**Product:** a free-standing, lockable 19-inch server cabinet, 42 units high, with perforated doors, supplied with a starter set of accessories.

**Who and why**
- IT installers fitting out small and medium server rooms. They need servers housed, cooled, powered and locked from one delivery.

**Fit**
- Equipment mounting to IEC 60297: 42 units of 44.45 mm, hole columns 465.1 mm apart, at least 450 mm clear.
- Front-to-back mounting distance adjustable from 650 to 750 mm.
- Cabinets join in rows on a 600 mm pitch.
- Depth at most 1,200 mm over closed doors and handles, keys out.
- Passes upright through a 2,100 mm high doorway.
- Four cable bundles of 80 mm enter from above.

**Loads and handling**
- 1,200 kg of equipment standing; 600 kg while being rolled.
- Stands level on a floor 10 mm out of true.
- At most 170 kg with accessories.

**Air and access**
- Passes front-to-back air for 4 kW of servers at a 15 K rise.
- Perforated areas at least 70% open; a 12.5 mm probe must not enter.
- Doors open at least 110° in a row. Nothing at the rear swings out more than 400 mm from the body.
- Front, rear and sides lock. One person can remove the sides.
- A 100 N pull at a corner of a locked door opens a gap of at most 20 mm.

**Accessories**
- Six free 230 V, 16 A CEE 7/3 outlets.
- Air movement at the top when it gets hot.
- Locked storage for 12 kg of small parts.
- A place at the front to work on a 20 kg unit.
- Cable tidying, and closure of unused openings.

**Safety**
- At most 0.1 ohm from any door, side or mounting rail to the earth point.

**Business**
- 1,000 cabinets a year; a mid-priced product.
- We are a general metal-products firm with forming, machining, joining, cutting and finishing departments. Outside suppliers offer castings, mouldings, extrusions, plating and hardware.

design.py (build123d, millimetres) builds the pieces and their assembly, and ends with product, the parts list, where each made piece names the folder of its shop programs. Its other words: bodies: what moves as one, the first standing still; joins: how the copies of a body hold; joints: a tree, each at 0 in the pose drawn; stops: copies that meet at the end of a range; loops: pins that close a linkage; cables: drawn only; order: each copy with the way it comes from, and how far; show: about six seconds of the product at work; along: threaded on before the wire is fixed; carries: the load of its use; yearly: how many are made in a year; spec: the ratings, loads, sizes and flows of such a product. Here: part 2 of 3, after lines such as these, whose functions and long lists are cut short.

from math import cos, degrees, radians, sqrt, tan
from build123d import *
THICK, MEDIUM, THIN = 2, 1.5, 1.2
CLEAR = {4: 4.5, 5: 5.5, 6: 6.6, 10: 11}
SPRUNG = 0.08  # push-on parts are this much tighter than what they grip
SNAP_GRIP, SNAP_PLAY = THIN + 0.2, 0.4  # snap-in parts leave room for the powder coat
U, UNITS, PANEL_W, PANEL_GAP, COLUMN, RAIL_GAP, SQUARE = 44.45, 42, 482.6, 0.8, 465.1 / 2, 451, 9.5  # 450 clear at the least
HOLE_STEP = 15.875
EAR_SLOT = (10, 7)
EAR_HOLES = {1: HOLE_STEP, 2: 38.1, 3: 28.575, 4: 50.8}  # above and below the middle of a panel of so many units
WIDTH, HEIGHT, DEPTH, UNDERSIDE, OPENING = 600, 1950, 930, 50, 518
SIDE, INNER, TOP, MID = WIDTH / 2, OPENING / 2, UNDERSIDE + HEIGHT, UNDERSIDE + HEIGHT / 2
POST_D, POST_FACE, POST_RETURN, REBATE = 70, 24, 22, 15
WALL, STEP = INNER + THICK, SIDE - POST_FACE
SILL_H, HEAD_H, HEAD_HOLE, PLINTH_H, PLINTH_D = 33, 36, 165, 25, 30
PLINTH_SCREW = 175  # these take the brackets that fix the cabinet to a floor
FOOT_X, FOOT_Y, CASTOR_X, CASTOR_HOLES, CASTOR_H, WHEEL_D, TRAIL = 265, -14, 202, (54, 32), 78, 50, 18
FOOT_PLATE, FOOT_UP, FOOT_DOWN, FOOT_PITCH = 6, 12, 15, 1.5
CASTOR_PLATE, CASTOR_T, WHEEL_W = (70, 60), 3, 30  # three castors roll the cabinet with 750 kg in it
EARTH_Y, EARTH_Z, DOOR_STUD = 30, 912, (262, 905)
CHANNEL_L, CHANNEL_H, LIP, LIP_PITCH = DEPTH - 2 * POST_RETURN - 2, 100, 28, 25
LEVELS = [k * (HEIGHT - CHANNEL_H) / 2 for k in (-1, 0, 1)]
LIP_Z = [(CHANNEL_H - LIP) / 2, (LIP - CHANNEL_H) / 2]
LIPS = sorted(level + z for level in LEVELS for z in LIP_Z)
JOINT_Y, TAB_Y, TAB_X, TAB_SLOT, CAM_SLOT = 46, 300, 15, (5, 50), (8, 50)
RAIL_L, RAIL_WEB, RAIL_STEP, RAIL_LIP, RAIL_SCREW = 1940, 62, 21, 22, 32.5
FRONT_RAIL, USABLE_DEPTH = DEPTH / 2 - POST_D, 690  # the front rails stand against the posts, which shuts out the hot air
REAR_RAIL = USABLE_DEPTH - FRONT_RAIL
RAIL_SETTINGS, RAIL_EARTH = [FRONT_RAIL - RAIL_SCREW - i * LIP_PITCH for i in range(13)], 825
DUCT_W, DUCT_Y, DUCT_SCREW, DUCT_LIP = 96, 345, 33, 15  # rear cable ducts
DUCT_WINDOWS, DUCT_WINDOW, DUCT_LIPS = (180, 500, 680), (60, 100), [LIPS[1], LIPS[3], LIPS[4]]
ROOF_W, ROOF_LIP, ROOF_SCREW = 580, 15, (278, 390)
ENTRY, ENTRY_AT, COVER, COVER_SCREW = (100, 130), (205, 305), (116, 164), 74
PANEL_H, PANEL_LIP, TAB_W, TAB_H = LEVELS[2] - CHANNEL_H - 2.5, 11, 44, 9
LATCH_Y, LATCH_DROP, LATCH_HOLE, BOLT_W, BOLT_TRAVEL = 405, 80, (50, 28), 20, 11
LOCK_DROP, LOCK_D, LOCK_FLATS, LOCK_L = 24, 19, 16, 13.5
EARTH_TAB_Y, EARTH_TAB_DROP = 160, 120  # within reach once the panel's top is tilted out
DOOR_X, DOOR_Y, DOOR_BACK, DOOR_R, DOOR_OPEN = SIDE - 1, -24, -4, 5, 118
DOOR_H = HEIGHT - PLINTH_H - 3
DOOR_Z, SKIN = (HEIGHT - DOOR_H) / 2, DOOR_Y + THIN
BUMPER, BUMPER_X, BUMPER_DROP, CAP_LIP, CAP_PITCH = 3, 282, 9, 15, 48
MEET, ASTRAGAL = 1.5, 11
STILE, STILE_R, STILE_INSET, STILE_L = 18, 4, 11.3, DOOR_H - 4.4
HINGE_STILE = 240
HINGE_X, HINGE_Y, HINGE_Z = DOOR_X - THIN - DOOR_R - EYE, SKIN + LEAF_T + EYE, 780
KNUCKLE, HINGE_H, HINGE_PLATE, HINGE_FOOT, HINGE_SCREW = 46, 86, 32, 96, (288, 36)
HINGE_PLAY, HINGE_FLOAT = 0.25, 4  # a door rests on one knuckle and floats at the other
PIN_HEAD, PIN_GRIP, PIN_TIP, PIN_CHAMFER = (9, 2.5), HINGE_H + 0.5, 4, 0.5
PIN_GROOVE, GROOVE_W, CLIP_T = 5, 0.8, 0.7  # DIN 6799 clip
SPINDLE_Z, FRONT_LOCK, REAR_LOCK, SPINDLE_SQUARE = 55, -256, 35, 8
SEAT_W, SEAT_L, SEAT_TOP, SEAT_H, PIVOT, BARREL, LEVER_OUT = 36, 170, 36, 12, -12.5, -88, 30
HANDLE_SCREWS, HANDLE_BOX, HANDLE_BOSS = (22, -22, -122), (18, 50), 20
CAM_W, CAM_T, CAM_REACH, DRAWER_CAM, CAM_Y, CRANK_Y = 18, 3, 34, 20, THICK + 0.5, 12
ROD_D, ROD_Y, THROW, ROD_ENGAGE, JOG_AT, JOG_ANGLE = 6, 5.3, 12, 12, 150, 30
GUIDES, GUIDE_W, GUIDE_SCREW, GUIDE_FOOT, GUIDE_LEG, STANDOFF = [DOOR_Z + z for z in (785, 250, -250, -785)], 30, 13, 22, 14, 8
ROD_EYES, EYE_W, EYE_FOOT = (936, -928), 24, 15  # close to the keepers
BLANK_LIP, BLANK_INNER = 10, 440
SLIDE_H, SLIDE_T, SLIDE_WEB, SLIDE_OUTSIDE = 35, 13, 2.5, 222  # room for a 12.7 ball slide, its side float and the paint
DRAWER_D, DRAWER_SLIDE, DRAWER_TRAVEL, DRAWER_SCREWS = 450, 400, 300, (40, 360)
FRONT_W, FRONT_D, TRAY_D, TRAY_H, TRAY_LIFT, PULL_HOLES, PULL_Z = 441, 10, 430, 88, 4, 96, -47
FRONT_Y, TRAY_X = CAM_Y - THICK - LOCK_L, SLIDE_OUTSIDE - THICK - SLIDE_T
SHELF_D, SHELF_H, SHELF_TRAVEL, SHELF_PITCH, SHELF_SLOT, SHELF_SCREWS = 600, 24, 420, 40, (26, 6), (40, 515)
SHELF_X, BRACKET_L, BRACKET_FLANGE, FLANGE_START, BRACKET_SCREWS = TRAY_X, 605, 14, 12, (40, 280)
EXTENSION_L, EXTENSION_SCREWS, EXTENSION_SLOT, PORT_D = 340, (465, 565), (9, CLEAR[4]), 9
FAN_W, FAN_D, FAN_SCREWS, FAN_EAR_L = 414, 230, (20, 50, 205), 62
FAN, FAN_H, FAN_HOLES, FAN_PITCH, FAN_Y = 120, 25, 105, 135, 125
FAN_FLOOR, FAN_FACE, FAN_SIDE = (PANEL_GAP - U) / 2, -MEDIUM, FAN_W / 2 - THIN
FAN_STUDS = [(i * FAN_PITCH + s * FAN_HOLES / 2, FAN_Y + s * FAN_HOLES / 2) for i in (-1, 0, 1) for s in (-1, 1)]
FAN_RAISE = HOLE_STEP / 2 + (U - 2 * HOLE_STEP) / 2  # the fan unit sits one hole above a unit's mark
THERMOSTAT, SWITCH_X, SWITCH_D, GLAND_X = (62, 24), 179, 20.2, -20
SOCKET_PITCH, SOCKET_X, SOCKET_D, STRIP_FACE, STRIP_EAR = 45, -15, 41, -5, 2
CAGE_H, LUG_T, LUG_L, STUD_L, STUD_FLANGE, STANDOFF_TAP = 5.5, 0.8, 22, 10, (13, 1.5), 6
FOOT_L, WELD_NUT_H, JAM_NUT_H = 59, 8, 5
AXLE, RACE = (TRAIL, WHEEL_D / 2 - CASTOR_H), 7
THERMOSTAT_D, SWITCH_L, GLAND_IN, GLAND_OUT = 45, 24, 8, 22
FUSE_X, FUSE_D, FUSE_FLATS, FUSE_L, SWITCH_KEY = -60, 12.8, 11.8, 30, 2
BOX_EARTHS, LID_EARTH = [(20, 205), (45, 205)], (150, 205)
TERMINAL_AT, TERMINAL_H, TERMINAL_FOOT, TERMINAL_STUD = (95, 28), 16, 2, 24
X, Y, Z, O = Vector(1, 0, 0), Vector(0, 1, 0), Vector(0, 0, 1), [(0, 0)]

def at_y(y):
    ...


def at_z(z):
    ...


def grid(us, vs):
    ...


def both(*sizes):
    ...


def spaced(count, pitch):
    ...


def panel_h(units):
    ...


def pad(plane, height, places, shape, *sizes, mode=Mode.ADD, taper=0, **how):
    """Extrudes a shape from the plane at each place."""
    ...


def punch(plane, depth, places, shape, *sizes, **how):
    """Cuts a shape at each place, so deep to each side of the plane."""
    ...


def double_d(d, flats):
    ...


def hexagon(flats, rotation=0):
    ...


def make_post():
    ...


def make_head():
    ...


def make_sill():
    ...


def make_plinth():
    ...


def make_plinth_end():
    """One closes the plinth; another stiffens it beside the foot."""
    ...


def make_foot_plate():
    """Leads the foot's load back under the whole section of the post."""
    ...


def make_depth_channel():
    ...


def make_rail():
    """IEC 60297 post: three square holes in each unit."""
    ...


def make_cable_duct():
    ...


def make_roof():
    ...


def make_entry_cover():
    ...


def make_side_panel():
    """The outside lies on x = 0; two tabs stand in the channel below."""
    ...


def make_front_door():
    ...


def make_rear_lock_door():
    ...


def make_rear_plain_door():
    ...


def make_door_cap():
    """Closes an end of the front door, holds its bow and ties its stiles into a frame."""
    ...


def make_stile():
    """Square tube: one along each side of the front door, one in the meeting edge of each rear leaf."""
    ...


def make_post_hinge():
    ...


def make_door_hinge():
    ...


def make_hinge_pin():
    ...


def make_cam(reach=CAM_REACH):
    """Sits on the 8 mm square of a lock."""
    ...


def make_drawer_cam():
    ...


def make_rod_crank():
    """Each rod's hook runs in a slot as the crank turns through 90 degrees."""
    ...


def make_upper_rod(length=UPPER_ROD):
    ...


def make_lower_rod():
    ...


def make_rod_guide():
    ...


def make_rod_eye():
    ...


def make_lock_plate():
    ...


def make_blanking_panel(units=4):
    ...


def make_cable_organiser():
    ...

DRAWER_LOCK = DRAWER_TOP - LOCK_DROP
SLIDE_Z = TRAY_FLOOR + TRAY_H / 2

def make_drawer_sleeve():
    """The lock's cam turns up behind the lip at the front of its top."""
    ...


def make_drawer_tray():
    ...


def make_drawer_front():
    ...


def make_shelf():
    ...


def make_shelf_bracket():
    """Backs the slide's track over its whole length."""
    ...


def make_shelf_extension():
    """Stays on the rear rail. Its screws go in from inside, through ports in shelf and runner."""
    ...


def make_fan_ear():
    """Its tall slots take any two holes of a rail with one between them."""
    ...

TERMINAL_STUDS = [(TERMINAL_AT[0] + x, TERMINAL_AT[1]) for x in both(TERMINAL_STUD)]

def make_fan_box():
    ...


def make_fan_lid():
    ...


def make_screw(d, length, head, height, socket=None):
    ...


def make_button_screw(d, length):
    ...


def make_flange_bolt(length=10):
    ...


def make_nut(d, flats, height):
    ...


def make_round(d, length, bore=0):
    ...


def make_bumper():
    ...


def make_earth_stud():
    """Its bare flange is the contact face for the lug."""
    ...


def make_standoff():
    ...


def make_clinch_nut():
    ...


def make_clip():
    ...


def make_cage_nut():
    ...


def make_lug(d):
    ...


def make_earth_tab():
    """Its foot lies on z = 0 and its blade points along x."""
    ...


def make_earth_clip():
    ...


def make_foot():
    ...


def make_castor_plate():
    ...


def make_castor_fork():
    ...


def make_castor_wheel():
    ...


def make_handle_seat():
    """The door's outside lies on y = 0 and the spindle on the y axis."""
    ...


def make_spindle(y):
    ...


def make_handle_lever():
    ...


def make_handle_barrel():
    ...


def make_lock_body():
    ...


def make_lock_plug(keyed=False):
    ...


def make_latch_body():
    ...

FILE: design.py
def make_latch_bolt():
    tip = CHANNEL_L / 2 - LATCH_Y + BOLT_TRAVEL - 2
    with BuildPart() as bolt:
        with BuildSketch():
            Polygon((-20, 2.8), (tip, 2.8), (tip, 3.8), (tip - 7, 10.3), (-20, 10.3), align=None)
        extrude(amount=BOLT_W / 2, both=True)
        punch(Plane.XZ, 8, [(6, 0)], Rectangle, 14, 14)
    return bolt.part

def make_slide(length, screws, outer, ports=()):
    """One member of a ball slide; the back of the outer one lies on x = 0."""
    h, t, web = SLIDE_H / 2, SLIDE_T, SLIDE_WEB
    half = ([(0, h), (-10.5, h), (-10.5, 13), (-9.3, 13), (-9.3, h - THIN), (-web, h - THIN)] if outer else
            [(web - t, 9), (-web - 0.1, 9), (-web - 0.1, h - THIN - 0.1), (-9.2, h - THIN - 0.1), (-9.2, 12), (-t, 12)])
    with BuildPart() as member:
        with BuildSketch(at_y(5)):
            Polygon(*half, *[(x, -z) for x, z in half[::-1]], align=None)
        extrude(amount=length, dir=(0, 1, 0))
        punch(Plane.YZ, t, grid(screws, [0]), Circle, 4 / 2)
        for y in ports:
            punch(Plane.YZ, t, [(y, 0)], *((SlotOverall, *EXTENSION_SLOT) if outer else (Circle, PORT_D / 2)))
    return member.part


def make_pull():
    with BuildPart() as pull:
        with BuildSketch():
            with BuildLine():
                ThreePointArc((-61, 0), (0, -26), (61, 0))
                ThreePointArc((-42, 0), (0, -20), (42, 0))
                Line((-61, 0), (-42, 0))
                Line((61, 0), (42, 0))
            make_face()
        extrude(amount=5, both=True)
        fillet(pull.edges().filter_by(GeomType.CIRCLE), 2)
        punch(Plane.XZ, 7, grid(both(PULL_HOLES / 2), [0]), Circle, 4 / 2)
    return pull.part


def make_fan():
    with BuildPart() as fan:
        pad(Plane.XY, FAN_H, O, RectangleRounded, FAN, FAN, 6)
        punch(Plane.XY, FAN_H, O, Circle, FAN / 2 - 2)
        punch(Plane.XY, FAN_H, grid(both(FAN_HOLES / 2), both(FAN_HOLES / 2)), Circle, CLEAR[4] / 2)
        pad(Plane.XY, 3, [Rot(0, 0, 0), Rot(0, 0, 90)], Rectangle, FAN, 5)
        pad(Plane.XY, FAN_H - 2, O, Circle, 24)
        with Locations(*[Rot(0, 0, 72 * i) * Pos(36, 0, 13) * Rot(30, 0, 0) for i in range(5)]):
            Box(36, 26, 1.5)
    return fan.part


def make_thermostat():
    w, h = THERMOSTAT
    with BuildPart() as unit:
        pad(Plane.XZ, 3, O, RectangleRounded, w + 6, h + 6, 2)
        pad(Plane.XZ, -THERMOSTAT_D, O, Rectangle, w - SNAP_PLAY, h - SNAP_PLAY)
        pad(at_y(SNAP_GRIP), -2, grid(both(w / 2), [0]), Rectangle, 0.8, 10)
        punch(at_y(-3), 0.5, [(-8, 2)], Rectangle, 38, 16)
        pad(at_y(-3), 1, grid([18, 26], both(6)), Rectangle, 6, 8)
    return unit.part


def make_switch():
    with BuildPart() as switch:
        pad(Plane.XZ, 2, O, Circle, SWITCH_D / 2 + 1.5)
        pad(Plane.XZ, 5, O, Circle, SWITCH_D / 2 - 2, taper=10)
        pad(Plane.XZ, 7 - SWITCH_L, O, Circle, (SWITCH_D - SNAP_PLAY) / 2)
        pad(Plane.XZ, -6, [(0, (SWITCH_D - SNAP_PLAY) / 2)], Rectangle, SWITCH_KEY, SWITCH_KEY)
        pad(at_y(SNAP_GRIP), -2, grid(both(SWITCH_D / 2 - 0.2), [0]), Rectangle, 1.2, 4)
        pad(Plane.XZ, -SWITCH_L, grid(both(4), [0]), Rectangle, 0.8, 4.8)
    return switch.part


def make_fuse_holder():
    with BuildPart() as holder:
        pad(Plane.XY, 4, O, Circle, 16 / 2)
        pad(Plane.XY, 6 - FUSE_L, O, double_d, FUSE_D - SNAP_PLAY, FUSE_FLATS - SNAP_PLAY)
        pad(at_z(-SNAP_GRIP), -2, grid([0], both(FUSE_D / 2 - 0.2)), Rectangle, 4, 1.2)
        pad(Plane.XY, -FUSE_L, grid([0], both(4)), Rectangle, 4.8, 0.8)
        punch(at_z(4), 1.5, O, Rectangle, 8, 1.2)
    return holder.part


LIVE_WAYS, NEUTRAL_WAYS = [[(x, y, TERMINAL_H) for x in spaced(5, 6)] for y in both(5)]


def make_terminal_block():
    with BuildPart() as block:
        pad(Plane.XY, TERMINAL_FOOT, O, RectangleRounded, 2 * TERMINAL_STUD + 12, 20, 3)
        pad(Plane.XY, TERMINAL_H, O, Rectangle, 32, 20)
        punch(Plane.XY, TERMINAL_FOOT, grid(both(TERMINAL_STUD), [0]), Circle, CLEAR[4] / 2)
        punch(at_z(TERMINAL_H), 1, [at[:2] for at in LIVE_WAYS + NEUTRAL_WAYS], Circle, 3 / 2)
    return block.part


def make_gland():
    with BuildPart() as gland:
        pad(Plane.XY, 3.5, O, hexagon, 15)
        pad(at_z(-GLAND_IN), GLAND_IN + GLAND_OUT, O, Circle, 12 / 2)
        pad(at_z(5.5), 11, O, Circle, 16.7 / 2)
        punch(Plane.XY, GLAND_OUT, O, Circle, 6 / 2)
    return gland.part


SOCKETS, WELL, PLUG_PINS, PLUG_TAIL = [(SOCKET_X + x, 0) for x in spaced(9, SOCKET_PITCH)], 17, grid(both(9.5), [0]), (0, -10, -50)


def make_power_strip():
    with BuildPart() as strip:
        pad(at_y(STRIP_FACE), -44, O, Rectangle, BLANK_INNER, panel_h(1))
        pad(Plane.XZ, STRIP_EAR, O, Rectangle, PANEL_W, panel_h(1))
        punch(at_y(STRIP_FACE), 38, SOCKETS, Circle, SOCKET_D / 2)
        punch(at_y(STRIP_FACE + 34), 4, [(SOCKET_X, 0)], Rectangle, 8 * SOCKET_PITCH, 20)
        punch(Plane.XZ, STRIP_EAR, grid(both(COLUMN), both(HOLE_STEP)), SlotOverall, *EAR_SLOT)
    return strip.part


def make_socket_row():
    """CEE 7/3: pins 19 apart, earth clips above and below."""
    with BuildPart() as row:
        pad(at_y(STRIP_FACE), 1, SOCKETS, Circle, SOCKET_D / 2 + 1)
        pad(at_y(STRIP_FACE), -38, SOCKETS, Circle, SOCKET_D / 2)
        pad(at_y(STRIP_FACE + 30), -8, [(SOCKET_X, 0)], Rectangle, 8 * SOCKET_PITCH, 20)
        punch(at_y(STRIP_FACE), WELL, SOCKETS, Circle, 19)
        punch(at_y(STRIP_FACE), WELL + 20, [(x + u, 0) for x, _ in SOCKETS for u, _ in PLUG_PINS], Circle, 4.8 / 2)
        punch(at_y(STRIP_FACE), WELL + 2, [(x, z) for x, _ in SOCKETS for z in both(16)], Rectangle, 4, 3)
    return row.part


def make_plug():
    with BuildPart() as plug:
        pad(at_y(WELL), WELL + 20, O, Circle, 18.5)
        fillet(plug.edges().sort_by(Axis.Y)[0], 6)
        pad(at_y(WELL), -19, PLUG_PINS, Circle, 4.8 / 2)
        pad(Plane.XY, PLUG_TAIL[2], [PLUG_TAIL[:2]], Circle, 8, taper=4)
    return plug.part


# Places. A fastener's z axis points the way it comes from.


def on(x, y, z, way):
    return Plane((x, y, z), x_dir=X if way.Z else Z, z_dir=way).location


def each(outer, inner):
    return [a * b for a in outer for b in inner]


def behind(places, thickness):
    return each(places, [Pos(0, 0, -thickness) * Rot(180, 0, 0)])


def lifted(places, height):
    return each(places, [Pos(0, 0, height)])


HERE, TURNED, FLIPPED = Pos(0, 0, 0), Rot(0, 0, 180), Rot(0, 180, 0)
HANDS = [HERE, FLIPPED]
ENDS = each([HERE, TURNED], [Pos(0, -DEPTH / 2, 0)])
POSTS = each(lifted(ENDS, MID), HANDS)
HEADS, SILLS = lifted(ENDS, TOP), lifted(ENDS, UNDERSIDE)
PLINTH_ENDS = each(SILLS, [Pos(x, 0, 0) for x in both(STEP + THICK / 2, SIDE - THICK / 2)])
FOOT_PLATES = each(lifted(SILLS, -FOOT_PLATE / 2), HANDS[::-1])
PLINTH_SCREWS = each(SILLS, [on(x, -PLINTH_D, PLINTH_H / 2, -Y) for x in both(PLINTH_SCREW)])
FEET = each(ENDS, [Pos(x, FOOT_Y, 0) for x in both(FOOT_X)])
WELD_NUTS = behind(lifted(FEET, UNDERSIDE), FOOT_PLATE)
JAM_NUTS = lifted(WELD_NUTS, WELD_NUT_H)
CASTORS = each(SILLS, each([Pos(0, POST_D / 2, SILL_H - THICK)], each([HERE, TURNED], [Pos(CASTOR_X, 0, 0)])))
CASTOR_SCREWS = each(CASTORS, [Pos(u, v, THICK) for u, v in grid(*[both(s / 2) for s in CASTOR_HOLES])])
CASTOR_NUTS = behind(CASTOR_SCREWS, THICK + CASTOR_T)
SIDES = lifted([HERE, TURNED], MID)
CHANNELS = each(SIDES, [Pos(0, 0, z) for z in LEVELS])
FRAME_BOLTS = each(POSTS, [on(INNER, JOINT_Y, z, -X) for z in LIPS])

FACES = [Pos(0, -FRONT_RAIL, MID), TURNED * Pos(0, -REAR_RAIL, MID)]
RAILS = each(FACES, HANDS)
DUCTS = each([Pos(0, DUCT_Y, MID)], HANDS)
RAIL_BOLTS = each(RAILS, [on(INNER, RAIL_SCREW, z, -X) for z in LIPS])

DUCT_BOLTS = each(DUCTS, [on(INNER, DUCT_SCREW, z, -X) for z in DUCT_LIPS])
CHANNEL_NUTS = behind(RAIL_BOLTS, 2 * THICK)

ROOF = Pos(0, 0, TOP)
ROOF_SCREWS = each([ROOF], [Pos(x, y, THIN) for x, y in grid(*map(both, ROOF_SCREW))])
CLINCH_NUTS = behind(FRAME_BOLTS, 2 * THICK) + behind(ROOF_SCREWS, THIN + THICK)
COVERS = each([ROOF], [Pos(x, y, THIN) for x, y in grid(*map(both, ENTRY_AT))])
COVER_SCREWS = each(COVERS, [Pos(0, y, THIN) for y in both(COVER_SCREW)])

PANELS = each(SIDES, [Pos(SIDE, 0, z + CHANNEL_H / 2) for z in LEVELS[:2]])
PANEL_FACES = each(PANELS, [Rot(0, 0, 90)])
LATCHES = each(lifted(PANEL_FACES, PANEL_H - LATCH_DROP), each(HANDS, [Pos(LATCH_Y, 0, 0)]))


def bay(face, above, units):
    """Middle of a unit that has so many units under it."""
    return FACES[face] * Pos(0, 0, (above + (units - UNITS) / 2) * U)


FAN_UNIT, DRAWER, SHELF, STRIP, ORGANISER = bay(0, 37, 1) * Pos(0, 0, FAN_RAISE), bay(0, 29, 3), bay(0, 23, 1), bay(0, 20, 1), bay(0, 16, 2)
BLANKS = [bay(0, 33, 4), bay(0, 12, 4), bay(1, 32, 4), bay(1, 24, 4)]
EARS = [(FAN_UNIT, MEDIUM, FAN_RAISE), (DRAWER, THICK, EAR_HOLES[3]), (STRIP, STRIP_EAR, HOLE_STEP), (ORGANISER, THIN, EAR_HOLES[2]),
        (SHELF, THICK, HOLE_STEP), (bay(1, 23, 1), MEDIUM, HOLE_STEP), *[(blank, THIN, EAR_HOLES[4]) for blank in BLANKS]]
RACK_SCREWS = [unit * on(x, -t, z, -Y) for unit, t, hole in EARS for x, z in grid(both(COLUMN), both(hole))]
RACK_NUTS = [unit * on(x, THICK, z, Y) for unit, t, hole in EARS for x, z in grid(both(COLUMN), both(hole))]

DRAWER_SLIDES = each(lifted([DRAWER], SLIDE_Z), each(HANDS, [Pos(TRAY_X + SLIDE_T, 0, 0)]))
SHELF_SLIDES = each([SHELF], each(HANDS, [Pos(SHELF_X + SLIDE_T, 0, 0)]))
BRACKETS, EXTENSIONS = each([SHELF], HANDS), each([bay(1, 23, 1)], HANDS)
TRAY_SCREWS = each(DRAWER_SLIDES, [on(-SLIDE_T - MEDIUM, y, 0, -X) for y in DRAWER_SCREWS])
SLEEVE_SCREWS = each(DRAWER_SLIDES, [on(THICK, y, 0, X) for y in DRAWER_SCREWS])
SHELF_INNER_SCREWS = each(SHELF_SLIDES, [on(-SLIDE_T - MEDIUM, y, 0, -X) for y in SHELF_SCREWS])
BRACKET_FIXINGS = each(BRACKETS, [on(SLIDE_OUTSIDE, y, 0, X) for y in BRACKET_SCREWS])
EXTENSION_FIXINGS = each(SHELF_SLIDES, [on(-SLIDE_WEB, y, 0, -X) for y in EXTENSION_SCREWS])
PULL = DRAWER * Pos(0, FRONT_Y, PULL_Z)
PULL_SCREWS = each([PULL], [on(x, THICK + MEDIUM, 0, Y) for x in both(PULL_HOLES / 2)])
LOCKS = [*lifted(PANEL_FACES, PANEL_H - LOCK_DROP), DRAWER * Pos(0, FRONT_Y, DRAWER_LOCK)]
LOCK_NUTS = [lock * on(0, t, 0, Y) for lock, t in zip(LOCKS, [THIN] * 4 + [THICK])]
LOCK_CAMS = each(LOCKS, [on(0, LOCK_L, 0, Y)])

FAN_EARS = each([FAN_UNIT], HANDS)
FAN_SIDE_SCREWS = each(FAN_EARS, [on(FAN_W / 2 + MEDIUM * (y < FAN_EAR_L), y, 0, X) for y in FAN_SCREWS])
FANS = each([FAN_UNIT], [Pos(x, FAN_Y, FAN_FLOOR + THIN) for x in spaced(3, FAN_PITCH)])
FAN_POSTS = each([FAN_UNIT], [Pos(x, y, FAN_FLOOR) for x, y in FAN_STUDS])
FAN_EARTHS = [*[FAN_UNIT * Pos(*at, FAN_FLOOR) * turn for at, turn in zip(BOX_EARTHS, (TURNED, HERE))], FAN_UNIT * Pos(*LID_EARTH, -FAN_FLOOR) * FLIPPED]
TERMINAL, TERMINAL_POSTS = FAN_UNIT * Pos(*TERMINAL_AT, FAN_FLOOR + THIN), each([FAN_UNIT], [Pos(*at, FAN_FLOOR) for at in TERMINAL_STUDS])
FAN_LUGS = lifted(FAN_EARTHS, THIN)
FAN_NUTS = lifted(FAN_POSTS, THIN + FAN_H) + lifted(TERMINAL_POSTS, THIN + TERMINAL_FOOT) + lifted(FAN_LUGS, LUG_T)
CONTROL, SWITCH = FAN_UNIT * Pos(0, FAN_FACE, 0), FAN_UNIT * Pos(SWITCH_X, FAN_FACE, 0)
GLAND, FUSE = [FAN_UNIT * on(x, FAN_FACE + FAN_D, 0, Y) for x in (GLAND_X, FUSE_X)]
PLUGS = [STRIP * Pos(SOCKET_X, STRIP_FACE, 0), Pos(SIDE - 30, DUCT_Y, 18.5) * Rot(-90, 0, 0) * Rot(0, 0, 90)]

PIVOT_AT = Pos(HINGE_X, HINGE_Y, 0)
FRONT_DOOR, REAR_DOORS = POSTS[0] * PIVOT_AT * Rot(0, 0, DOOR_OPEN) * PIVOT_AT.inverse(), POSTS[2]
HINGE_LEVELS = [Pos(0, 0, z) for z in both(HINGE_Z)]
POST_LEAVES = each([POSTS[0], *POSTS[2:]], HINGE_LEVELS)
DOOR_LEAVES = each([Pos(0, 0, HINGE_PLAY - HINGE_FLOAT / 2)], each([FRONT_DOOR, *POSTS[2:]], HINGE_LEVELS))
HINGE_SCREWS = each(POST_LEAVES, [on(HINGE_SCREW[0], -THICK, z, -Y) for z in both(HINGE_SCREW[1])])
HINGE_SCREWS += each(each([POSTS[1]], HINGE_LEVELS), [on(HINGE_SCREW[0], 0, z, -Y) for z in both(HINGE_SCREW[1])])  # these fill the left post's hinge holes
PINS = [Pos((leaf * PIVOT_AT).position + Z * PIN_GRIP / 2) for leaf in DOOR_LEAVES]
CLIPS = [pin * Pos(0, 0, -PIN_GRIP - CLIP_T) * (TURNED if pin.position.X > 0 else HERE) for pin in PINS]
CAPS = each(lifted([FRONT_DOOR], DOOR_Z), lifted(HANDS, DOOR_H / 2))
BUMPERS = each(CAPS, [on(x, -BUMPER, -BUMPER_DROP, Y) for x in both(BUMPER_X)])
BUMPERS += [REAR_DOORS * on(ASTRAGAL / 2, -BUMPER, HEIGHT / 2 - BUMPER_DROP - 1, Y)]

HANDLES = [FRONT_DOOR * Pos(FRONT_LOCK, DOOR_Y, SPINDLE_Z), REAR_DOORS * Pos(REAR_LOCK, DOOR_Y, SPINDLE_Z)]
SPINDLES = [HANDLES[0] * Rot(0, -90, 0), HANDLES[1]]
LEVERS = [SPINDLES[0] * Pos(0, PIVOT, 0) * Rot(-LEVER_OUT, 0, 0), SPINDLES[1] * Pos(0, PIVOT, 0)]
BARRELS = [LEVERS[0] * Pos(0, 0, BARREL) * Rot(0, 90, 0), LEVERS[1] * Pos(0, 0, BARREL)]
LOCK_PLATES = each(HANDLES, [on(0, THIN, 0, Y) * Rot(0, 0, 90)])
SEAT_SCREWS = each(HANDLES, [on(0, THIN + THICK * (z > BARREL), z, Y) for z in HANDLE_SCREWS])
DOOR_CAM, CRANK = [spindle * on(0, y - DOOR_Y, 0, Y) * Rot(0, 0, -90) for spindle, y in zip(SPINDLES, (CAM_Y, CRANK_Y))]
CAM_SCREWS = lifted([*LOCK_CAMS, DOOR_CAM, CRANK], CAM_T)
RODS = each([REAR_DOORS * Pos(REAR_LOCK, 0, SPINDLE_Z)], HANDS)
ROD_GUIDES = each([REAR_DOORS], [Pos(REAR_LOCK, 0, z) for z in GUIDES])
EYES = each([REAR_DOORS], [Pos(REAR_LOCK, 0, z) for z in ROD_EYES])
ROD_WASHERS = each(RODS, [on(-THROW, CRANK_Y + CAM_T + 2, THROW, Y)])  # they pass over the flange of the crank's bolt
STILES = [door * Pos(x, SKIN + STILE / 2, DOOR_Z) for door, xs in ((REAR_DOORS, both(MEET + STILE_INSET)), (FRONT_DOOR, (STILE_INSET - DOOR_X, HINGE_STILE))) for x in xs]
STANDOFFS = each(ROD_GUIDES, [on(GUIDE_SCREW, SKIN, 0, Y)])
GUIDE_SCREWS = lifted(STANDOFFS, STANDOFF + THICK)

EARTH_STUDS = [door * on(s * DOOR_STUD[0], SKIN + STUD_FLANGE[1], DOOR_STUD[1], Y) * TURNED for door, s in ((FRONT_DOOR, 1), (REAR_DOORS, 1), (REAR_DOORS, -1))]
EARTH_TABS = each(PANEL_FACES, [on(EARTH_TAB_Y, THIN, PANEL_H - EARTH_TAB_DROP, Y) * TURNED])
HINGE_POSTS = (ENDS[0], 1), (ENDS[1], 1), (ENDS[1], -1)
POST_LUGS = [end * on(s * INNER, EARTH_Y, MID + EARTH_Z, -s * X) * TURNED for end, s in HINGE_POSTS]
PANEL_LUGS = each(SIDES, [on(WALL, 0, z + LIP_Z[1], -X) * Rot(0, 0, 90) for z in LEVELS[1:]])
RAIL_LUGS = [face * on(s * INNER, RAIL_SCREW, -RAIL_EARTH, -s * X) * TURNED for face in FACES for s in (1, -1)]
BASE_LUGS = [end * on(s * WALL, DEPTH / 2, MID + LEVELS[0] + z, -s * X) * Rot(0, 0, -90 * s) for end, z in zip(ENDS, LIP_Z) for s in (1, -1)]
FRAME_LUGS = POST_LUGS + PANEL_LUGS + RAIL_LUGS + BASE_LUGS
EARTH_BOLTS = [*lifted(FRAME_LUGS, LUG_T), ENDS[1] * on(INNER, EARTH_Y, MID - EARTH_Z, -X)]  # the last takes the building's earth lead


def copies(piece, places):
    return [place * piece for place in places]


if __name__ == "__main__":
    assembly = Compound(children=[
        *copies(make_post(), POSTS),  # Post
        *copies(make_head(), HEADS),  # Head
        *copies(make_sill(), SILLS),  # Sill
        *copies(make_plinth(), SILLS),  # Plinth
        *copies(make_plinth_end(), PLINTH_ENDS),  # Plinth end
        *copies(make_foot_plate(), FOOT_PLATES),  # Foot plate
        *copies(make_button_screw(6, 8), PLINTH_SCREWS),  # Plinth screw
        *copies(make_nut(10, 17, WELD_NUT_H), WELD_NUTS),  # Weld nut
        *copies(make_nut(10, 16, JAM_NUT_H), JAM_NUTS),  # Jam nut
        *copies(make_foot(), FEET),  # Foot
        *copies(make_castor_plate(), CASTORS),  # Castor plate
        *copies(make_castor_fork(), CASTORS),  # Castor fork
        *copies(make_castor_wheel(), CASTORS),  # Castor wheel
        *copies(make_button_screw(6, 16), CASTOR_SCREWS),  # Castor screw
        *copies(make_nut(6, 10, 7), CASTOR_NUTS),  # Castor nut
        *copies(make_depth_channel(), CHANNELS),  # Depth channel
        *copies(make_clinch_nut(), CLINCH_NUTS),  # Clinch nut
        *copies(make_flange_bolt(), FRAME_BOLTS),  # Frame bolt
        *copies(make_rail(), RAILS),  # Rail
        *copies(make_cable_duct(), DUCTS),  # Cable duct
        *copies(make_flange_bolt(12), RAIL_BOLTS + DUCT_BOLTS),  # Rail bolt
        *copies(make_cage_nut(), CHANNEL_NUTS),  # Channel nut
        *copies(make_cage_nut(), RACK_NUTS),  # Cage nut
        ROOF * make_roof(),  # Roof-1
        *copies(make_flange_bolt(), ROOF_SCREWS),  # Roof screw
        *copies(make_entry_cover(), COVERS),  # Entry cover
        *copies(make_button_screw(4, 6), COVER_SCREWS),  # Cover screw
        *copies(make_side_panel(), PANELS),  # Side panel
        *copies(make_latch_body(), LATCHES),  # Latch body
        *copies(make_latch_bolt(), LATCHES),  # Latch bolt
        *copies(make_lock_body(), LOCKS),  # Lock body
        *copies(make_nut(LOCK_D, 22, 3), LOCK_NUTS),  # Lock nut
        *copies(make_lock_plug(), LOCKS[:4]),  # Lock plug
        LOCKS[4] * make_lock_plug(True),  # Drawer key-1
        *copies(make_cam(), [*LOCK_CAMS[:4], DOOR_CAM]),  # Cam
        LOCK_CAMS[4] * make_drawer_cam(),  # Drawer cam-1
        *copies(make_flange_bolt(), CAM_SCREWS),  # Cam screw
        FRONT_DOOR * make_front_door(),  # Front door-1
        *copies(make_door_cap(), CAPS),  # Door cap
        REAR_DOORS * make_rear_lock_door(),  # Rear lock door-1
        REAR_DOORS * make_rear_plain_door(),  # Rear plain door-1
        *copies(make_stile(), STILES),  # Stile
        *copies(make_bumper(), BUMPERS),  # Bumper
        *copies(make_post_hinge(), POST_LEAVES),  # Post hinge
        *copies(make_door_hinge(), DOOR_LEAVES),  # Door hinge
        *copies(make_button_screw(5, 8), HINGE_SCREWS),  # Hinge screw
        *copies(make_hinge_pin(), PINS),  # Hinge pin
        *copies(make_clip(), CLIPS),  # Pin clip
        *copies(make_handle_seat(), HANDLES),  # Handle seat
        SPINDLES[0] * make_spindle(CAM_Y),  # Cam spindle-1
        SPINDLES[1] * make_spindle(CRANK_Y),  # Rod spindle-1
        *copies(make_handle_lever(), LEVERS),  # Handle lever
        *copies(make_handle_barrel(), BARRELS),  # Handle key
        *copies(make_lock_plate(), LOCK_PLATES),  # Lock plate
        *copies(make_button_screw(4, 8), SEAT_SCREWS),  # Seat screw
        CRANK * make_rod_crank(),  # Rod crank-1
        RODS[0] * make_upper_rod(),  # Upper rod-1
        RODS[1] * make_lower_rod(),  # Lower rod-1
        *copies(make_rod_guide(), ROD_GUIDES),  # Rod guide
        *copies(make_rod_eye(), EYES),  # Rod eye
        *copies(make_round(11, 1.3, ROD_D - SPRUNG), ROD_WASHERS),  # Rod washer
        *copies(make_standoff(), STANDOFFS),  # Standoff
        *copies(make_button_screw(4, 6), GUIDE_SCREWS),  # Guide screw
        *copies(make_earth_stud(), EARTH_STUDS),  # Earth stud
        *copies(make_earth_tab(), EARTH_TABS),  # Earth tab
        *copies(make_earth_clip(), EARTH_TABS),  # Earth clip
        *copies(make_lug(6), EARTH_STUDS + FRAME_LUGS),  # Earth lug
        *copies(make_nut(6, 10, 7), lifted(EARTH_STUDS, LUG_T)),  # Earth nut
        *copies(make_flange_bolt(), EARTH_BOLTS),  # Earth bolt
        *copies(make_screw(6, 16, 12, 4.6), RACK_SCREWS),  # Rack screw
        *copies(make_blanking_panel(), BLANKS),  # Blanking panel
        ORGANISER * make_cable_organiser(),  # Cable organiser-1
        DRAWER * make_drawer_sleeve(),  # Drawer sleeve-1
        DRAWER * make_drawer_tray(),  # Drawer tray-1
        DRAWER * make_drawer_front(),  # Drawer front-1
        PULL * make_pull(),  # Drawer pull-1
        *copies(make_button_screw(4, 8), PULL_SCREWS),  # Pull screw
        *copies(make_slide(DRAWER_SLIDE, DRAWER_SCREWS, True), DRAWER_SLIDES),  # Drawer track

        *copies(make_slide(DRAWER_SLIDE, DRAWER_SCREWS, False), DRAWER_SLIDES),  # Drawer runner
        *copies(make_button_screw(4, 5), TRAY_SCREWS),  # Tray screw
        *copies(make_button_screw(4, 5), SLEEVE_SCREWS),  # Sleeve screw
        SHELF * make_shelf(),  # Shelf-1
        *copies(make_shelf_bracket(), BRACKETS),  # Shelf bracket
        *copies(make_shelf_extension(), EXTENSIONS),  # Shelf extension
        *copies(make_slide(SHELF_D, BRACKET_SCREWS, True, EXTENSION_SCREWS), SHELF_SLIDES),  # Shelf track
        *copies(make_slide(SHELF_D, SHELF_SCREWS, False, EXTENSION_SCREWS), SHELF_SLIDES),  # Shelf runner
        *copies(make_button_screw(4, 5), SHELF_INNER_SCREWS),  # Shelf screw
        *copies(make_button_screw(4, 5), BRACKET_FIXINGS),  # Bracket screw
        *copies(make_button_screw(4, 8), EXTENSION_FIXINGS),  # Extension screw
        FAN_UNIT * make_fan_box(),  # Fan box-1
        FAN_UNIT * make_fan_lid(),  # Fan lid-1
        *copies(make_fan_ear(), FAN_EARS),  # Fan ear
        *copies(make_button_screw(4, 6), FAN_SIDE_SCREWS),  # Lid screw
        *copies(make_fan(), FANS),  # Fan
        *copies(make_round(4, 35), FAN_POSTS),  # Fan stud
        *copies(make_round(4, STUD_L), FAN_EARTHS),  # Fan earth stud
        *copies(make_lug(4), FAN_LUGS),  # Fan earth lug
        TERMINAL * make_terminal_block(),  # Terminal block-1
        *copies(make_round(4, STUD_L), TERMINAL_POSTS),  # Terminal stud
        *copies(make_nut(4, 7, 5), FAN_NUTS),  # Fan nut
        CONTROL * make_thermostat(),  # Thermostat-1
        SWITCH * make_switch(),  # Switch-1
        FUSE * make_fuse_holder(),  # Fuse-1
        GLAND * make_gland(),  # Gland-1
        *copies(make_nut(12, 18, 6), behind([GLAND], THIN)),  # Gland nut
        STRIP * make_power_strip(),  # Power strip-1
        STRIP * make_socket_row(),  # Socket row-1
        *copies(make_plug(), PLUGS),  # Plug
    ])


def names(piece, *numbers):
    return [f"{piece}-{n}" for n in numbers]


def point(place, *at):
    return tuple((place * Pos(*at)).position) if at else tuple(place.position)


def way(place, v):
    return tuple(round(c, 6) for c in (place * Pos(v)).position - place.position)


def put(pieces, direction, travel=30):
    return {"put": pieces, "from": tuple(direction), "travel": travel}


def fit(piece, places, numbers=None, travel=20, axis=Z, then=lambda place: []):
    """Steps that bring copies in along their own axes; copies that come the same way share a step."""
    steps = {}
    for n in numbers or range(1, len(places) + 1):
        path = way(places[n - 1], axis * travel), *map(tuple, then(places[n - 1]))
        steps.setdefault(path, []).append(f"{piece}-{n}")
    return [{"put": pieces, "path": path} for path, pieces in steps.items()]


def past_beams(bolt):
    z = bolt.position.Z - MID
    return [Z * (z > 0 or -1) * 25] if abs(z) > LEVELS[2] else []


def past_fork(nut):
    middle = min((castor.position.Y - nut.position.Y for castor in CASTORS), key=abs)
    return [Y * (middle < 0 or -1) * 9, -Z * 60]


def between_lips(nut):
    return [Z * min((MID + z - nut.position.Z for z in LEVELS), key=abs), way(nut, -Z * 50)]


def behind_door(pin):
    return [-Y * 11.5, X * (pin.position.X < 0 or -1) * 60, -Y * 90]


def group(name, steps, **move):
    return [{"group": name, "steps": steps}, {"put": ["@" + name], **move}]


def coming(direction, travel):
    return {"from": tuple(direction), "travel": travel}


def hinge(name, parent, place, axis, span=None, **more):
    return {"name": name, "type": "hinge", "on": parent, "moves": name, "at": point(place), "axis": way(place, axis), **({"range": span} if span else {}), **more}


def slide(name, parent, place, axis, travel, **more):
    return {"name": name, "type": "slide", "on": parent, "moves": name, "at": point(place), "axis": way(place, axis), "range": [0, travel], **more}


def screw(name, parent, place, axis, span, **more):
    return {**hinge(name, parent, place, axis, [360 * travel / FOOT_PITCH for travel in span], **more), "type": "screw", "pitch": FOOT_PITCH}


def lead(d, finish, *stops):
    return {"d": d, "finish": finish, "through": [[body, point(place, *at), way(place, Vector(v))] for body, place, at, v in stops]}


def between_fans(x):
    return [("frame", FAN_UNIT, (x, FAN_Y + y, 10), -Y) for y in (FAN / 2, -FAN / 3)]


def into_terminal(at, heading):
    return [("frame", TERMINAL, (at[0] - 8 * heading.X, at[1] - 8 * heading.Y, TERMINAL_H + 18), heading), ("frame", TERMINAL, at, -Z)]


def made(folder, finish=None, material="steel DC01"):
    return {"folder": folder, "material": material, "finish": finish or BLACK}


def bought(name, finish="zinc steel", material="steel", threads=(), **more):
    return {"bought": name, "finish": finish, "material": material, **more,
            "threads": [{"male": male, "d": d, "pitch": pitch, "from": a, "to": b} for male, d, pitch, a, b in threads]}


def flange_bolt(length):
    return bought(f"DIN 6921 M6x{length} serrated flange bolt", threads=[(True, 6, 1, (0, 0, 0), (0, 0, -length))])


def square_end(y):
    return [(False, 6, 1, (0, y + CAM_T - 0.2, 0), (0, y - 8, 0))]


def slide_threads(x, screws):
    return [(False, 4, 0.7, (x, y, 0), (x - SLIDE_WEB, y, 0)) for y in screws]


BLACK, ZINC, PLASTIC, EARTH = "#1c1c1e paint", "zinc steel", "#1e1e20 plastic", "#c8c020 plastic"
GALVANISED, S235, S355 = "galvanised steel DX51D", "mild steel S235", "structural steel S355"
HANDLE, CAM_LOCK, CASTOR, LATCH = "swing handle with key lock and 8 mm square spindle", "cam lock 19 mm, quarter turn", "heavy-duty swivel castor 50 x 30 mm, double ball race, 300 kg rolling, 450 kg standing", "sprung slide latch, snap-in"
STRIP_NAME, DRAWER_RUN, SHELF_RUN = "power strip 1U, nine CEE 7/3 sockets, 230 V 16 A", "ball slide 35 x 400 with stop and detent", "ball slide 35 x 600 with stop and detent"
DOORS = ["front door", "rear lock door", "rear plain door"]
LUG_END, FAN_LIVE, FAN_NEUTRAL, CORD_END = (LUG_L, 0, 2.5), (38, -56, FAN_H), (44, -56, FAN_H), (0, 0, -GLAND_IN)
SLACK = [("frame", end, (s * 246, 4, MID + 815), (-0.3 * s, 1, 0)) for end, s in HINGE_POSTS]
NUT_HOSTS = [1 + 3 * (nut.position.X < 0) + round((nut.position.Z - MID) / LEVELS[2] + 1) for nut in CLINCH_NUTS]
FRONT_IN, UNLOCKED = way(FRONT_DOOR, Y), {"rear key": 90, "rear lever": LEVER_OUT, "rear turn": 90}


def end_frame(i):
    posts, plates = (2 * i + 1, 2 * i + 2), range(4 * i + 1, 4 * i + 5)
    plinth = [{"put": names("Plinth", i + 1)}, *fit("Plinth end", PLINTH_ENDS, plates, 40, Y)]
    feet = [step for n in posts for step in group(f"foot plate {n}", [{"put": names("Foot plate", n)}, *fit("Weld nut", WELD_NUTS, [n])], **coming(-Z, 30))]
    return [{"put": names("Sill", i + 1)}, *fit("Post", POSTS, posts, axis=X), put(names("Head", i + 1), way(ENDS[i], -Y), 80),
            *group(f"plinth {i + 1}", plinth, **coming(way(ENDS[i], -Y), 30)), *feet]


def clinched(n):
    nuts = [k + 1 for k, host in enumerate(NUT_HOSTS) if host == n]
    ends = lambda nut: [Y * (nut.position.Y > 0 or -1) * 70]
    return [{"put": names("Depth channel", n)}, *fit("Clinch nut", CLINCH_NUTS, nuts, 3, then=ends)]


def handle(i, spindle):
    return [put([f"Handle seat-{i + 1}", spindle, f"Handle lever-{i + 1}", f"Handle key-{i + 1}"], way(HANDLES[i], -Y), 50),
            *fit("Lock plate", LOCK_PLATES, [i + 1], 45), *fit("Seat screw", SEAT_SCREWS, range(3 * i + 1, 3 * i + 4))]


def cam_lock(n, plug, cam):
    return [put([f"Lock body-{n}", plug], way(LOCKS[n - 1], -Y)), *fit("Lock nut", LOCK_NUTS, [n], 100),
            {"put": [cam], "path": [way(LOCKS[n - 1], Y * CAM_T), way(LOCKS[n - 1], -Z * 14), way(LOCKS[n - 1], Y * 100)]}, *fit("Cam screw", CAM_SCREWS, [n], 100)]


def earthed(n):
    return [*fit("Earth stud", EARTH_STUDS, [n]), *fit("Earth lug", EARTH_STUDS, [n]), *fit("Earth nut", EARTH_STUDS, [n])]


def rod(name, guides, sign):
    threaded = [put([f"Rod guide-{n}"], Z * sign, 900) for n in guides]
    return group(name, [{"put": [name + "-1"]}, *threaded], path=[(0, 0, -sign * 3 * THROW), (0, -100, 0)])


product = {
    "name": "42U perforated-door server cabinet",
    "yearly": 1000,
    "pieces": {
        **{name: made(name.lower().replace(" ", "_")) for name in (
            "Post", "Head", "Plinth", "Plinth end", "Roof", "Entry cover", "Side panel", "Front door", "Door cap",
            "Rear lock door", "Rear plain door", "Door hinge", "Rod guide", "Rod eye", "Blanking panel", "Cable organiser", "Drawer sleeve",
            "Shelf", "Fan box", "Fan lid", "Fan ear")},
        **{name: made(name.lower().replace(" ", "_"), BLACK, S235) for name in ("Sill", "Depth channel", "Foot plate", "Stile", "Drawer tray", "Drawer front")},
        **{name: made(name.lower().replace(" ", "_"), ZINC, GALVANISED) for name in ("Rail", "Cable duct", "Shelf bracket", "Shelf extension")},
        **{name: made(name.lower().replace(" ", "_"), ZINC, S355) for name in ("Post hinge", "Cam", "Drawer cam", "Rod crank", "Upper rod", "Lower rod")},
        "Lock plate": made("lock_plate", ZINC), "Hinge pin": made("hinge_pin", ZINC, "cold-heading steel C10C"),
        **{name: {"bought": size, "finish": PLASTIC if name == "Gland" else ZINC} for size, pieces in {
            "ISO7380 M6x16": ["Castor screw"], "ISO7380 M6x8": ["Plinth screw"], "ISO7380 M5x8": ["Hinge screw"],
            "ISO7380 M4x8": ("Seat screw", "Pull screw", "Extension screw"), "ISO7380 M4x6": ("Cover screw", "Guide screw", "Lid screw"),
            "ISO7380 M4x5": ("Tray screw", "Sleeve screw", "Shelf screw", "Bracket screw"), "ISO7045 M6x16": ["Rack screw"],
            "ISO7040 M6": ("Castor nut", "Earth nut"), "ISO10511 M4": ["Fan nut"], "ISO4035 M10": ["Jam nut"], "ISO4035 M12x1.5": ["Gland nut"],
            "CLINCH M6": ["Clinch nut"], "STUD M4x35": ["Fan stud"], "STUD M4x10": ("Fan earth stud", "Terminal stud"),
            "DIN6799 5": ["Pin clip"], "GLAND M12": ["Gland"]}.items() for name in pieces},
        **{name: flange_bolt(10) for name in ("Frame bolt", "Roof screw", "Earth bolt", "Cam screw")}, "Rail bolt": flange_bolt(12),
        **{name: bought("cage nut M6 for 9.5 mm square holes in 1.7 to 2.6 mm sheet", threads=[(False, 6, 1, (0, 0, 0), (0, 0, CAGE_H))])
           for name in ("Channel nut", "Cage nut")},
        "Earth stud": bought("earthing weld stud M6x10 with 13 mm flange", threads=[(True, 6, 1, (0, 0, 0), (0, 0, STUD_L))]),
        "Earth tab": bought("DIN 46244 weld tab 6.3 x 0.8", "tin"), "Earth clip": bought("push-on receptacle 6.3 x 0.8 with latch", "tin", "brass"),
        "Standoff": bought("ISO 13918 tapped weld stud 7.1 x 8, M4", BLACK, threads=[(False, 4, 0.7, (0, 0, STANDOFF - STANDOFF_TAP), (0, 0, STANDOFF))]),
        "Rod washer": bought("push-on retaining washer for a 6 mm shaft", material="spring steel"),
        "Weld nut": bought("DIN 929 M10 weld nut", BLACK, threads=[(False, 10, 1.5, (0, 0, 0), (0, 0, WELD_NUT_H))]),
        "Foot": bought("levelling foot M10 x 40, 500 kg", threads=[(True, 10, 1.5, (0, 0, 19), (0, 0, FOOT_L))]),
        "Castor plate": bought(CASTOR), "Castor fork": bought(CASTOR, "blackened steel"), "Castor wheel": bought(CASTOR, PLASTIC, "PA6"),
        "Bumper": bought("self-adhesive domed rubber bumper 9.5 x 3.8", "black rubber", "rubber"),
        "Earth lug": bought("ring terminal M6", "tin", "copper"), "Fan earth lug": bought("ring terminal M4", "tin", "copper"),
        "Latch body": bought(LATCH, PLASTIC, "PA6"), "Latch bolt": bought(LATCH, PLASTIC, "PA6"),
        "Lock body": bought(CAM_LOCK, "chrome", "zinc", [(True, LOCK_D, 1, (0, 0, 0), (0, LOCK_L - 0.5, 0))]),
        "Lock plug": bought(CAM_LOCK, "chrome", "zinc", square_end(LOCK_L)), "Drawer key": bought(CAM_LOCK, "chrome", "zinc", square_end(LOCK_L)),
        "Lock nut": bought("thin nut M19x1", threads=[(False, LOCK_D, 1, (0, 0, 0), (0, 0, 3))]),
        "Handle seat": bought(HANDLE, "#2a2a2c paint", "zinc", [(False, 4, 0.7, (0, 0, z), (0, -7.5, z)) for z in HANDLE_SCREWS]),
        "Cam spindle": bought(HANDLE, ZINC, "zinc", square_end(CAM_Y - DOOR_Y)), "Rod spindle": bought(HANDLE, ZINC, "zinc", square_end(CRANK_Y - DOOR_Y)),
        "Handle lever": bought(HANDLE, "#2a2a2c paint", "zinc"), "Handle key": bought(HANDLE, "chrome", "brass"),
        "Drawer pull": bought("bow handle, 96 mm centres", "chrome", "zinc", [(False, 4, 0.7, (x, 0, 0), (x, -7, 0)) for x in both(PULL_HOLES / 2)]),
        "Drawer track": bought(DRAWER_RUN, threads=slide_threads(0, DRAWER_SCREWS), grams=230),
        "Drawer runner": bought(DRAWER_RUN, threads=slide_threads(SLIDE_WEB - SLIDE_T, DRAWER_SCREWS), grams=160),
        "Shelf track": bought(SHELF_RUN, threads=slide_threads(0, BRACKET_SCREWS), grams=340),
        "Shelf runner": bought(SHELF_RUN, threads=slide_threads(SLIDE_WEB - SLIDE_T, SHELF_SCREWS), grams=240),
        "Fan": bought("fan 120 x 25 230 V 15 W 65 CFM, impedance protected", PLASTIC, "PBT-GF30 V0", grams=330),
        "Thermostat": bought("panel thermostat 230 V 10 A with sensor", "#38383a plastic", "ABS V0", grams=90),
        "Switch": bought("round rocker switch 230 V 6 A, keyed", "#c0281e plastic", "PA6", grams=6),
        "Fuse": bought("snap-in fuse holder with 5 x 20 fuse T1A 250 V", PLASTIC, "PC V0", grams=6),
        "Terminal block": bought("push-in terminal block, two poles of five wires, 230 V 16 A", "grey plastic", "PA6 V0", grams=15),
        "Power strip": bought(STRIP_NAME, BLACK, "aluminium", grams=600), "Socket row": bought(STRIP_NAME, "white plastic", "PC V0", grams=220),
        "Plug": bought("CEE 7/7 angled plug 230 V 16 A on its cord", PLASTIC, "PVC", grams=45),
    },
    "bodies": {
        "frame": [],  # includes the side panels, which lift out once unlatched, and the fans with their rotors
        "front door": ["Front door-1", *names("Door cap", 1, 2), *names("Stile", 3, 4), *names("Door hinge", 1, 2), *names("Bumper", 1, 2, 3, 4), "Handle seat-1", "Lock plate-1",
                       *names("Seat screw", 1, 2, 3), "Earth stud-1", "Earth lug-1", "Earth nut-1"],
        "front turn": ["Cam spindle-1", "Cam-5", "Cam screw-6"], "front lever": ["Handle lever-1"], "front key": ["Handle key-1"],
        "rear lock door": ["Rear lock door-1", *names("Door hinge", 3, 4), "Handle seat-2", "Lock plate-2", *names("Seat screw", 4, 5, 6), "Earth stud-2", "Earth lug-2",
                           "Earth nut-2", "Stile-2", *names("Rod eye", 1, 2), *[name for piece in ("Rod guide", "Standoff", "Guide screw") for name in names(piece, 1, 2, 3, 4)]],
        "rear turn": ["Rod spindle-1", "Rod crank-1", "Cam screw-7"], "rear lever": ["Handle lever-2"], "rear key": ["Handle key-2"],
        "upper rod": ["Upper rod-1", "Rod washer-1"], "lower rod": ["Lower rod-1", "Rod washer-2"],
        "rear plain door": ["Rear plain door-1", "Stile-1", *names("Door hinge", 5, 6), "Bumper-5", "Earth stud-3", "Earth lug-3", "Earth nut-3"],
        "drawer": ["Drawer tray-1", "Drawer front-1", "Drawer pull-1", *names("Pull screw", 1, 2), *names("Drawer runner", 1, 2), *names("Tray screw", 1, 2, 3, 4),
                   "Lock body-5", "Lock nut-5"],
        "drawer key": ["Drawer key-1", "Drawer cam-1", "Cam screw-5"],
        "shelf": ["Shelf-1", *names("Shelf runner", 1, 2), *names("Shelf screw", 1, 2, 3, 4)],
        **{f"side lock {n}": [f"Lock plug-{n}", f"Cam-{n}", f"Cam screw-{n}"] for n in range(1, 5)},
        **{f"latch {n}": [f"Latch bolt-{n}"] for n in range(1, 9)},
        **{f"foot {n}": [f"Foot-{n}"] for n in range(1, 5)},
        **{f"jam nut {n}": [f"Jam nut-{n}"] for n in range(1, 5)},
        **{f"swivel {n}": [f"Castor fork-{n}"] for n in range(1, 5)},
        **{f"wheel {n}": [f"Castor wheel-{n}"] for n in range(1, 5)},
    },
    "joins": [
        # MIG welds in the end frames, projection-welded nuts
        *[[f"{beam}-{(n + 1) // 2}", f"Post-{n}", "weld"] for beam in ("Sill", "Head", "Plinth") for n in range(1, 5)],
        *[[f"Plinth-{n}", f"Sill-{n}", "weld"] for n in (1, 2)],
        *[[f"Plinth end-{n}", f"Plinth-{(n + 3) // 4}", "weld"] for n in range(1, 9)],
        *[[f"Foot plate-{n}", other, "weld"] for n, post in zip(range(1, 5), (2, 1, 4, 3))
          for other in (f"Post-{post}", f"Plinth-{(n + 1) // 2}", f"Weld nut-{n}")],
        # TIG-stitched caps; spot-welded hinges and drawer front
        *[[cap, "Front door-1", "weld"] for cap in names("Door cap", 1, 2)], ["Drawer front-1", "Drawer tray-1", "weld"],
        *[[f"Door hinge-{n}", f"{DOORS[(n - 1) // 2].capitalize()}-1", "weld"] for n in range(1, 7)],
        # stitch-welded stiles and eyes; arc-welded studs
        ["Stile-1", "Rear plain door-1", "weld"], *[[*pair, "weld"] for pair in grid(names("Stile", 3, 4), ["Front door-1", *names("Door cap", 1, 2)])],
        *[[piece, "Rear lock door-1", "weld"] for piece in ["Stile-2", *names("Rod eye", 1, 2), *names("Standoff", 1, 2, 3, 4)]],
        *[[f"Earth stud-{n + 1}", f"{door.capitalize()}-1", "weld"] for n, door in enumerate(DOORS)],
        # spot-welded tabs; the receptacles grip by their sprung curls and pull off by hand
        *[[f"Earth tab-{n}", f"{other}-{n}", how] for n in range(1, 5) for other, how in (("Side panel", "weld"), ("Earth clip", "press"))],
        # self-clinching parts
        *[[f"Clinch nut-{k + 1}", f"Depth channel-{n}", "press"] for k, n in enumerate(NUT_HOSTS)],
        *[[stud, "Fan box-1", "press"] for stud in names("Fan stud", *range(1, 7)) + names("Fan earth stud", 1, 2) + names("Terminal stud", 1, 2)],
        ["Fan earth stud-3", "Fan lid-1", "press"],
        ["Rod washer-1", "Upper rod-1", "press"], ["Rod washer-2", "Lower rod-1", "press"],  # their sprung teeth bite into the rod
        *[[f"Bumper-{n}", f"Door cap-{(n + 1) // 2}", "glue"] for n in range(1, 5)], ["Bumper-5", "Rear plain door-1", "glue"],
        *[[f"Latch body-{n}", f"Side panel-{(n + 1) // 2}", "snap"] for n in range(1, 9)],
        *[[unit, "Fan box-1", "snap"] for unit in ("Thermostat-1", "Switch-1", "Fuse-1")],
        ["Plug-1", "Socket row-1", "press"],  # held by the socket's contact springs and pulled by hand
    ],

    "joints": [
        hinge("front door", "frame", POSTS[0] * PIVOT_AT, Z, [-DOOR_OPEN, 180 - DOOR_OPEN], holds_by="hand"),
        hinge("front turn", "front door", HANDLES[0], -Y, [-90, 0], holds_by=["Cam spindle-1", "Handle seat-1"]),
        hinge("front lever", "front turn", LEVERS[0], -X, [-LEVER_OUT, 0], after={"front turn": -90}, holds_by=["Handle lever-1", "Cam spindle-1"]),
        hinge("front key", "front lever", BARRELS[0], Y, [-90, 0], holds_by=["Handle key-1", "Handle lever-1"]),
        hinge("rear lock door", "frame", POSTS[2] * PIVOT_AT, Z, [0, 180], after=UNLOCKED, holds_by="hand"),
        hinge("rear turn", "rear lock door", HANDLES[1], -Y, [0, 90], after={"rear key": 90, "rear lever": LEVER_OUT}, holds_by=["Rod spindle-1", "Handle seat-2"]),
        hinge("rear lever", "rear turn", LEVERS[1], -X, [0, LEVER_OUT], after={"rear key": 90}, holds_by=["Handle lever-2", "Rod spindle-1"]),
        hinge("rear key", "rear lever", BARRELS[1], Y, [0, 90], holds_by=["Handle key-2", "Handle lever-2"]),
        slide("upper rod", "rear lock door", RODS[0], -Z, 2 * THROW), slide("lower rod", "rear lock door", RODS[1], -Z, 2 * THROW),
        hinge("rear plain door", "frame", POSTS[3] * PIVOT_AT, Z, [0, 180], after={**UNLOCKED, "rear lock door": 90}, holds_by="hand"),
        slide("drawer", "frame", DRAWER, -Y, DRAWER_TRAVEL, after={"drawer key": 90}, holds_by=["Drawer runner-1", "Drawer track-1"]),
        hinge("drawer key", "drawer", LOCKS[4], Y, [0, 90], holds_by=["Drawer key-1", "Lock body-5"]),
        slide("shelf", "frame", SHELF, -Y, SHELF_TRAVEL, holds_by=["Shelf runner-1", "Shelf track-1"]),
        *[hinge(f"side lock {n}", "frame", LOCKS[n - 1], Y, [0, 90], holds_by=[f"Lock plug-{n}", f"Lock body-{n}"]) for n in range(1, 5)],
        # a spring inside each latch returns its bolt
        *[slide(f"latch {n}", "frame", LATCHES[n - 1], -X, BOLT_TRAVEL, holds_by=[f"Latch bolt-{n}", f"Latch body-{n}"]) for n in range(1, 9)],
        *[screw(f"foot {n}", "frame", FEET[n - 1], Z, (-FOOT_DOWN, FOOT_UP), after={f"jam nut {n}": 360 * FOOT_UP / FOOT_PITCH},
                holds_by=[f"Jam nut-{n}", f"Weld nut-{n}"]) for n in range(1, 5)],
        *[screw(f"jam nut {n}", f"foot {n}", FEET[n - 1], -Z, (0, FOOT_UP)) for n in range(1, 5)],
        *[hinge(f"swivel {n}", "frame", CASTORS[n - 1], Z) for n in range(1, 5)],
        *[hinge(f"wheel {n}", f"swivel {n}", CASTORS[n - 1] * Pos(AXLE[0], 0, AXLE[1]), Y) for n in range(1, 5)],
    ],
    "stops": [
        {"joint": "front door", "at": -DOOR_OPEN, "between": ["Bumper-1", "Post-2"]},
        {"joint": "front door", "at": 180 - DOOR_OPEN, "between": ["Front door-1", "Post hinge-1"]},
        {"joint": "rear lock door", "at": 0, "between": ["Rear lock door-1", "Rear plain door-1"]},
        {"joint": "rear lock door", "at": 180, "between": ["Rear lock door-1", "Post hinge-3"]},
        {"joint": "rear plain door", "at": 0, "between": ["Bumper-5", "Head-2"]},
        {"joint": "rear plain door", "at": 180, "between": ["Rear plain door-1", "Post hinge-5"]},
    ],
    "loops": [{"type": "slot", "between": ["rear turn", body], "at": point(place, -THROW, CRANK_Y, THROW), "axis": way(place, Y), "along": way(place, (Z - X).normalized())}
              for body, place in zip(("upper rod", "lower rod"), RODS)],
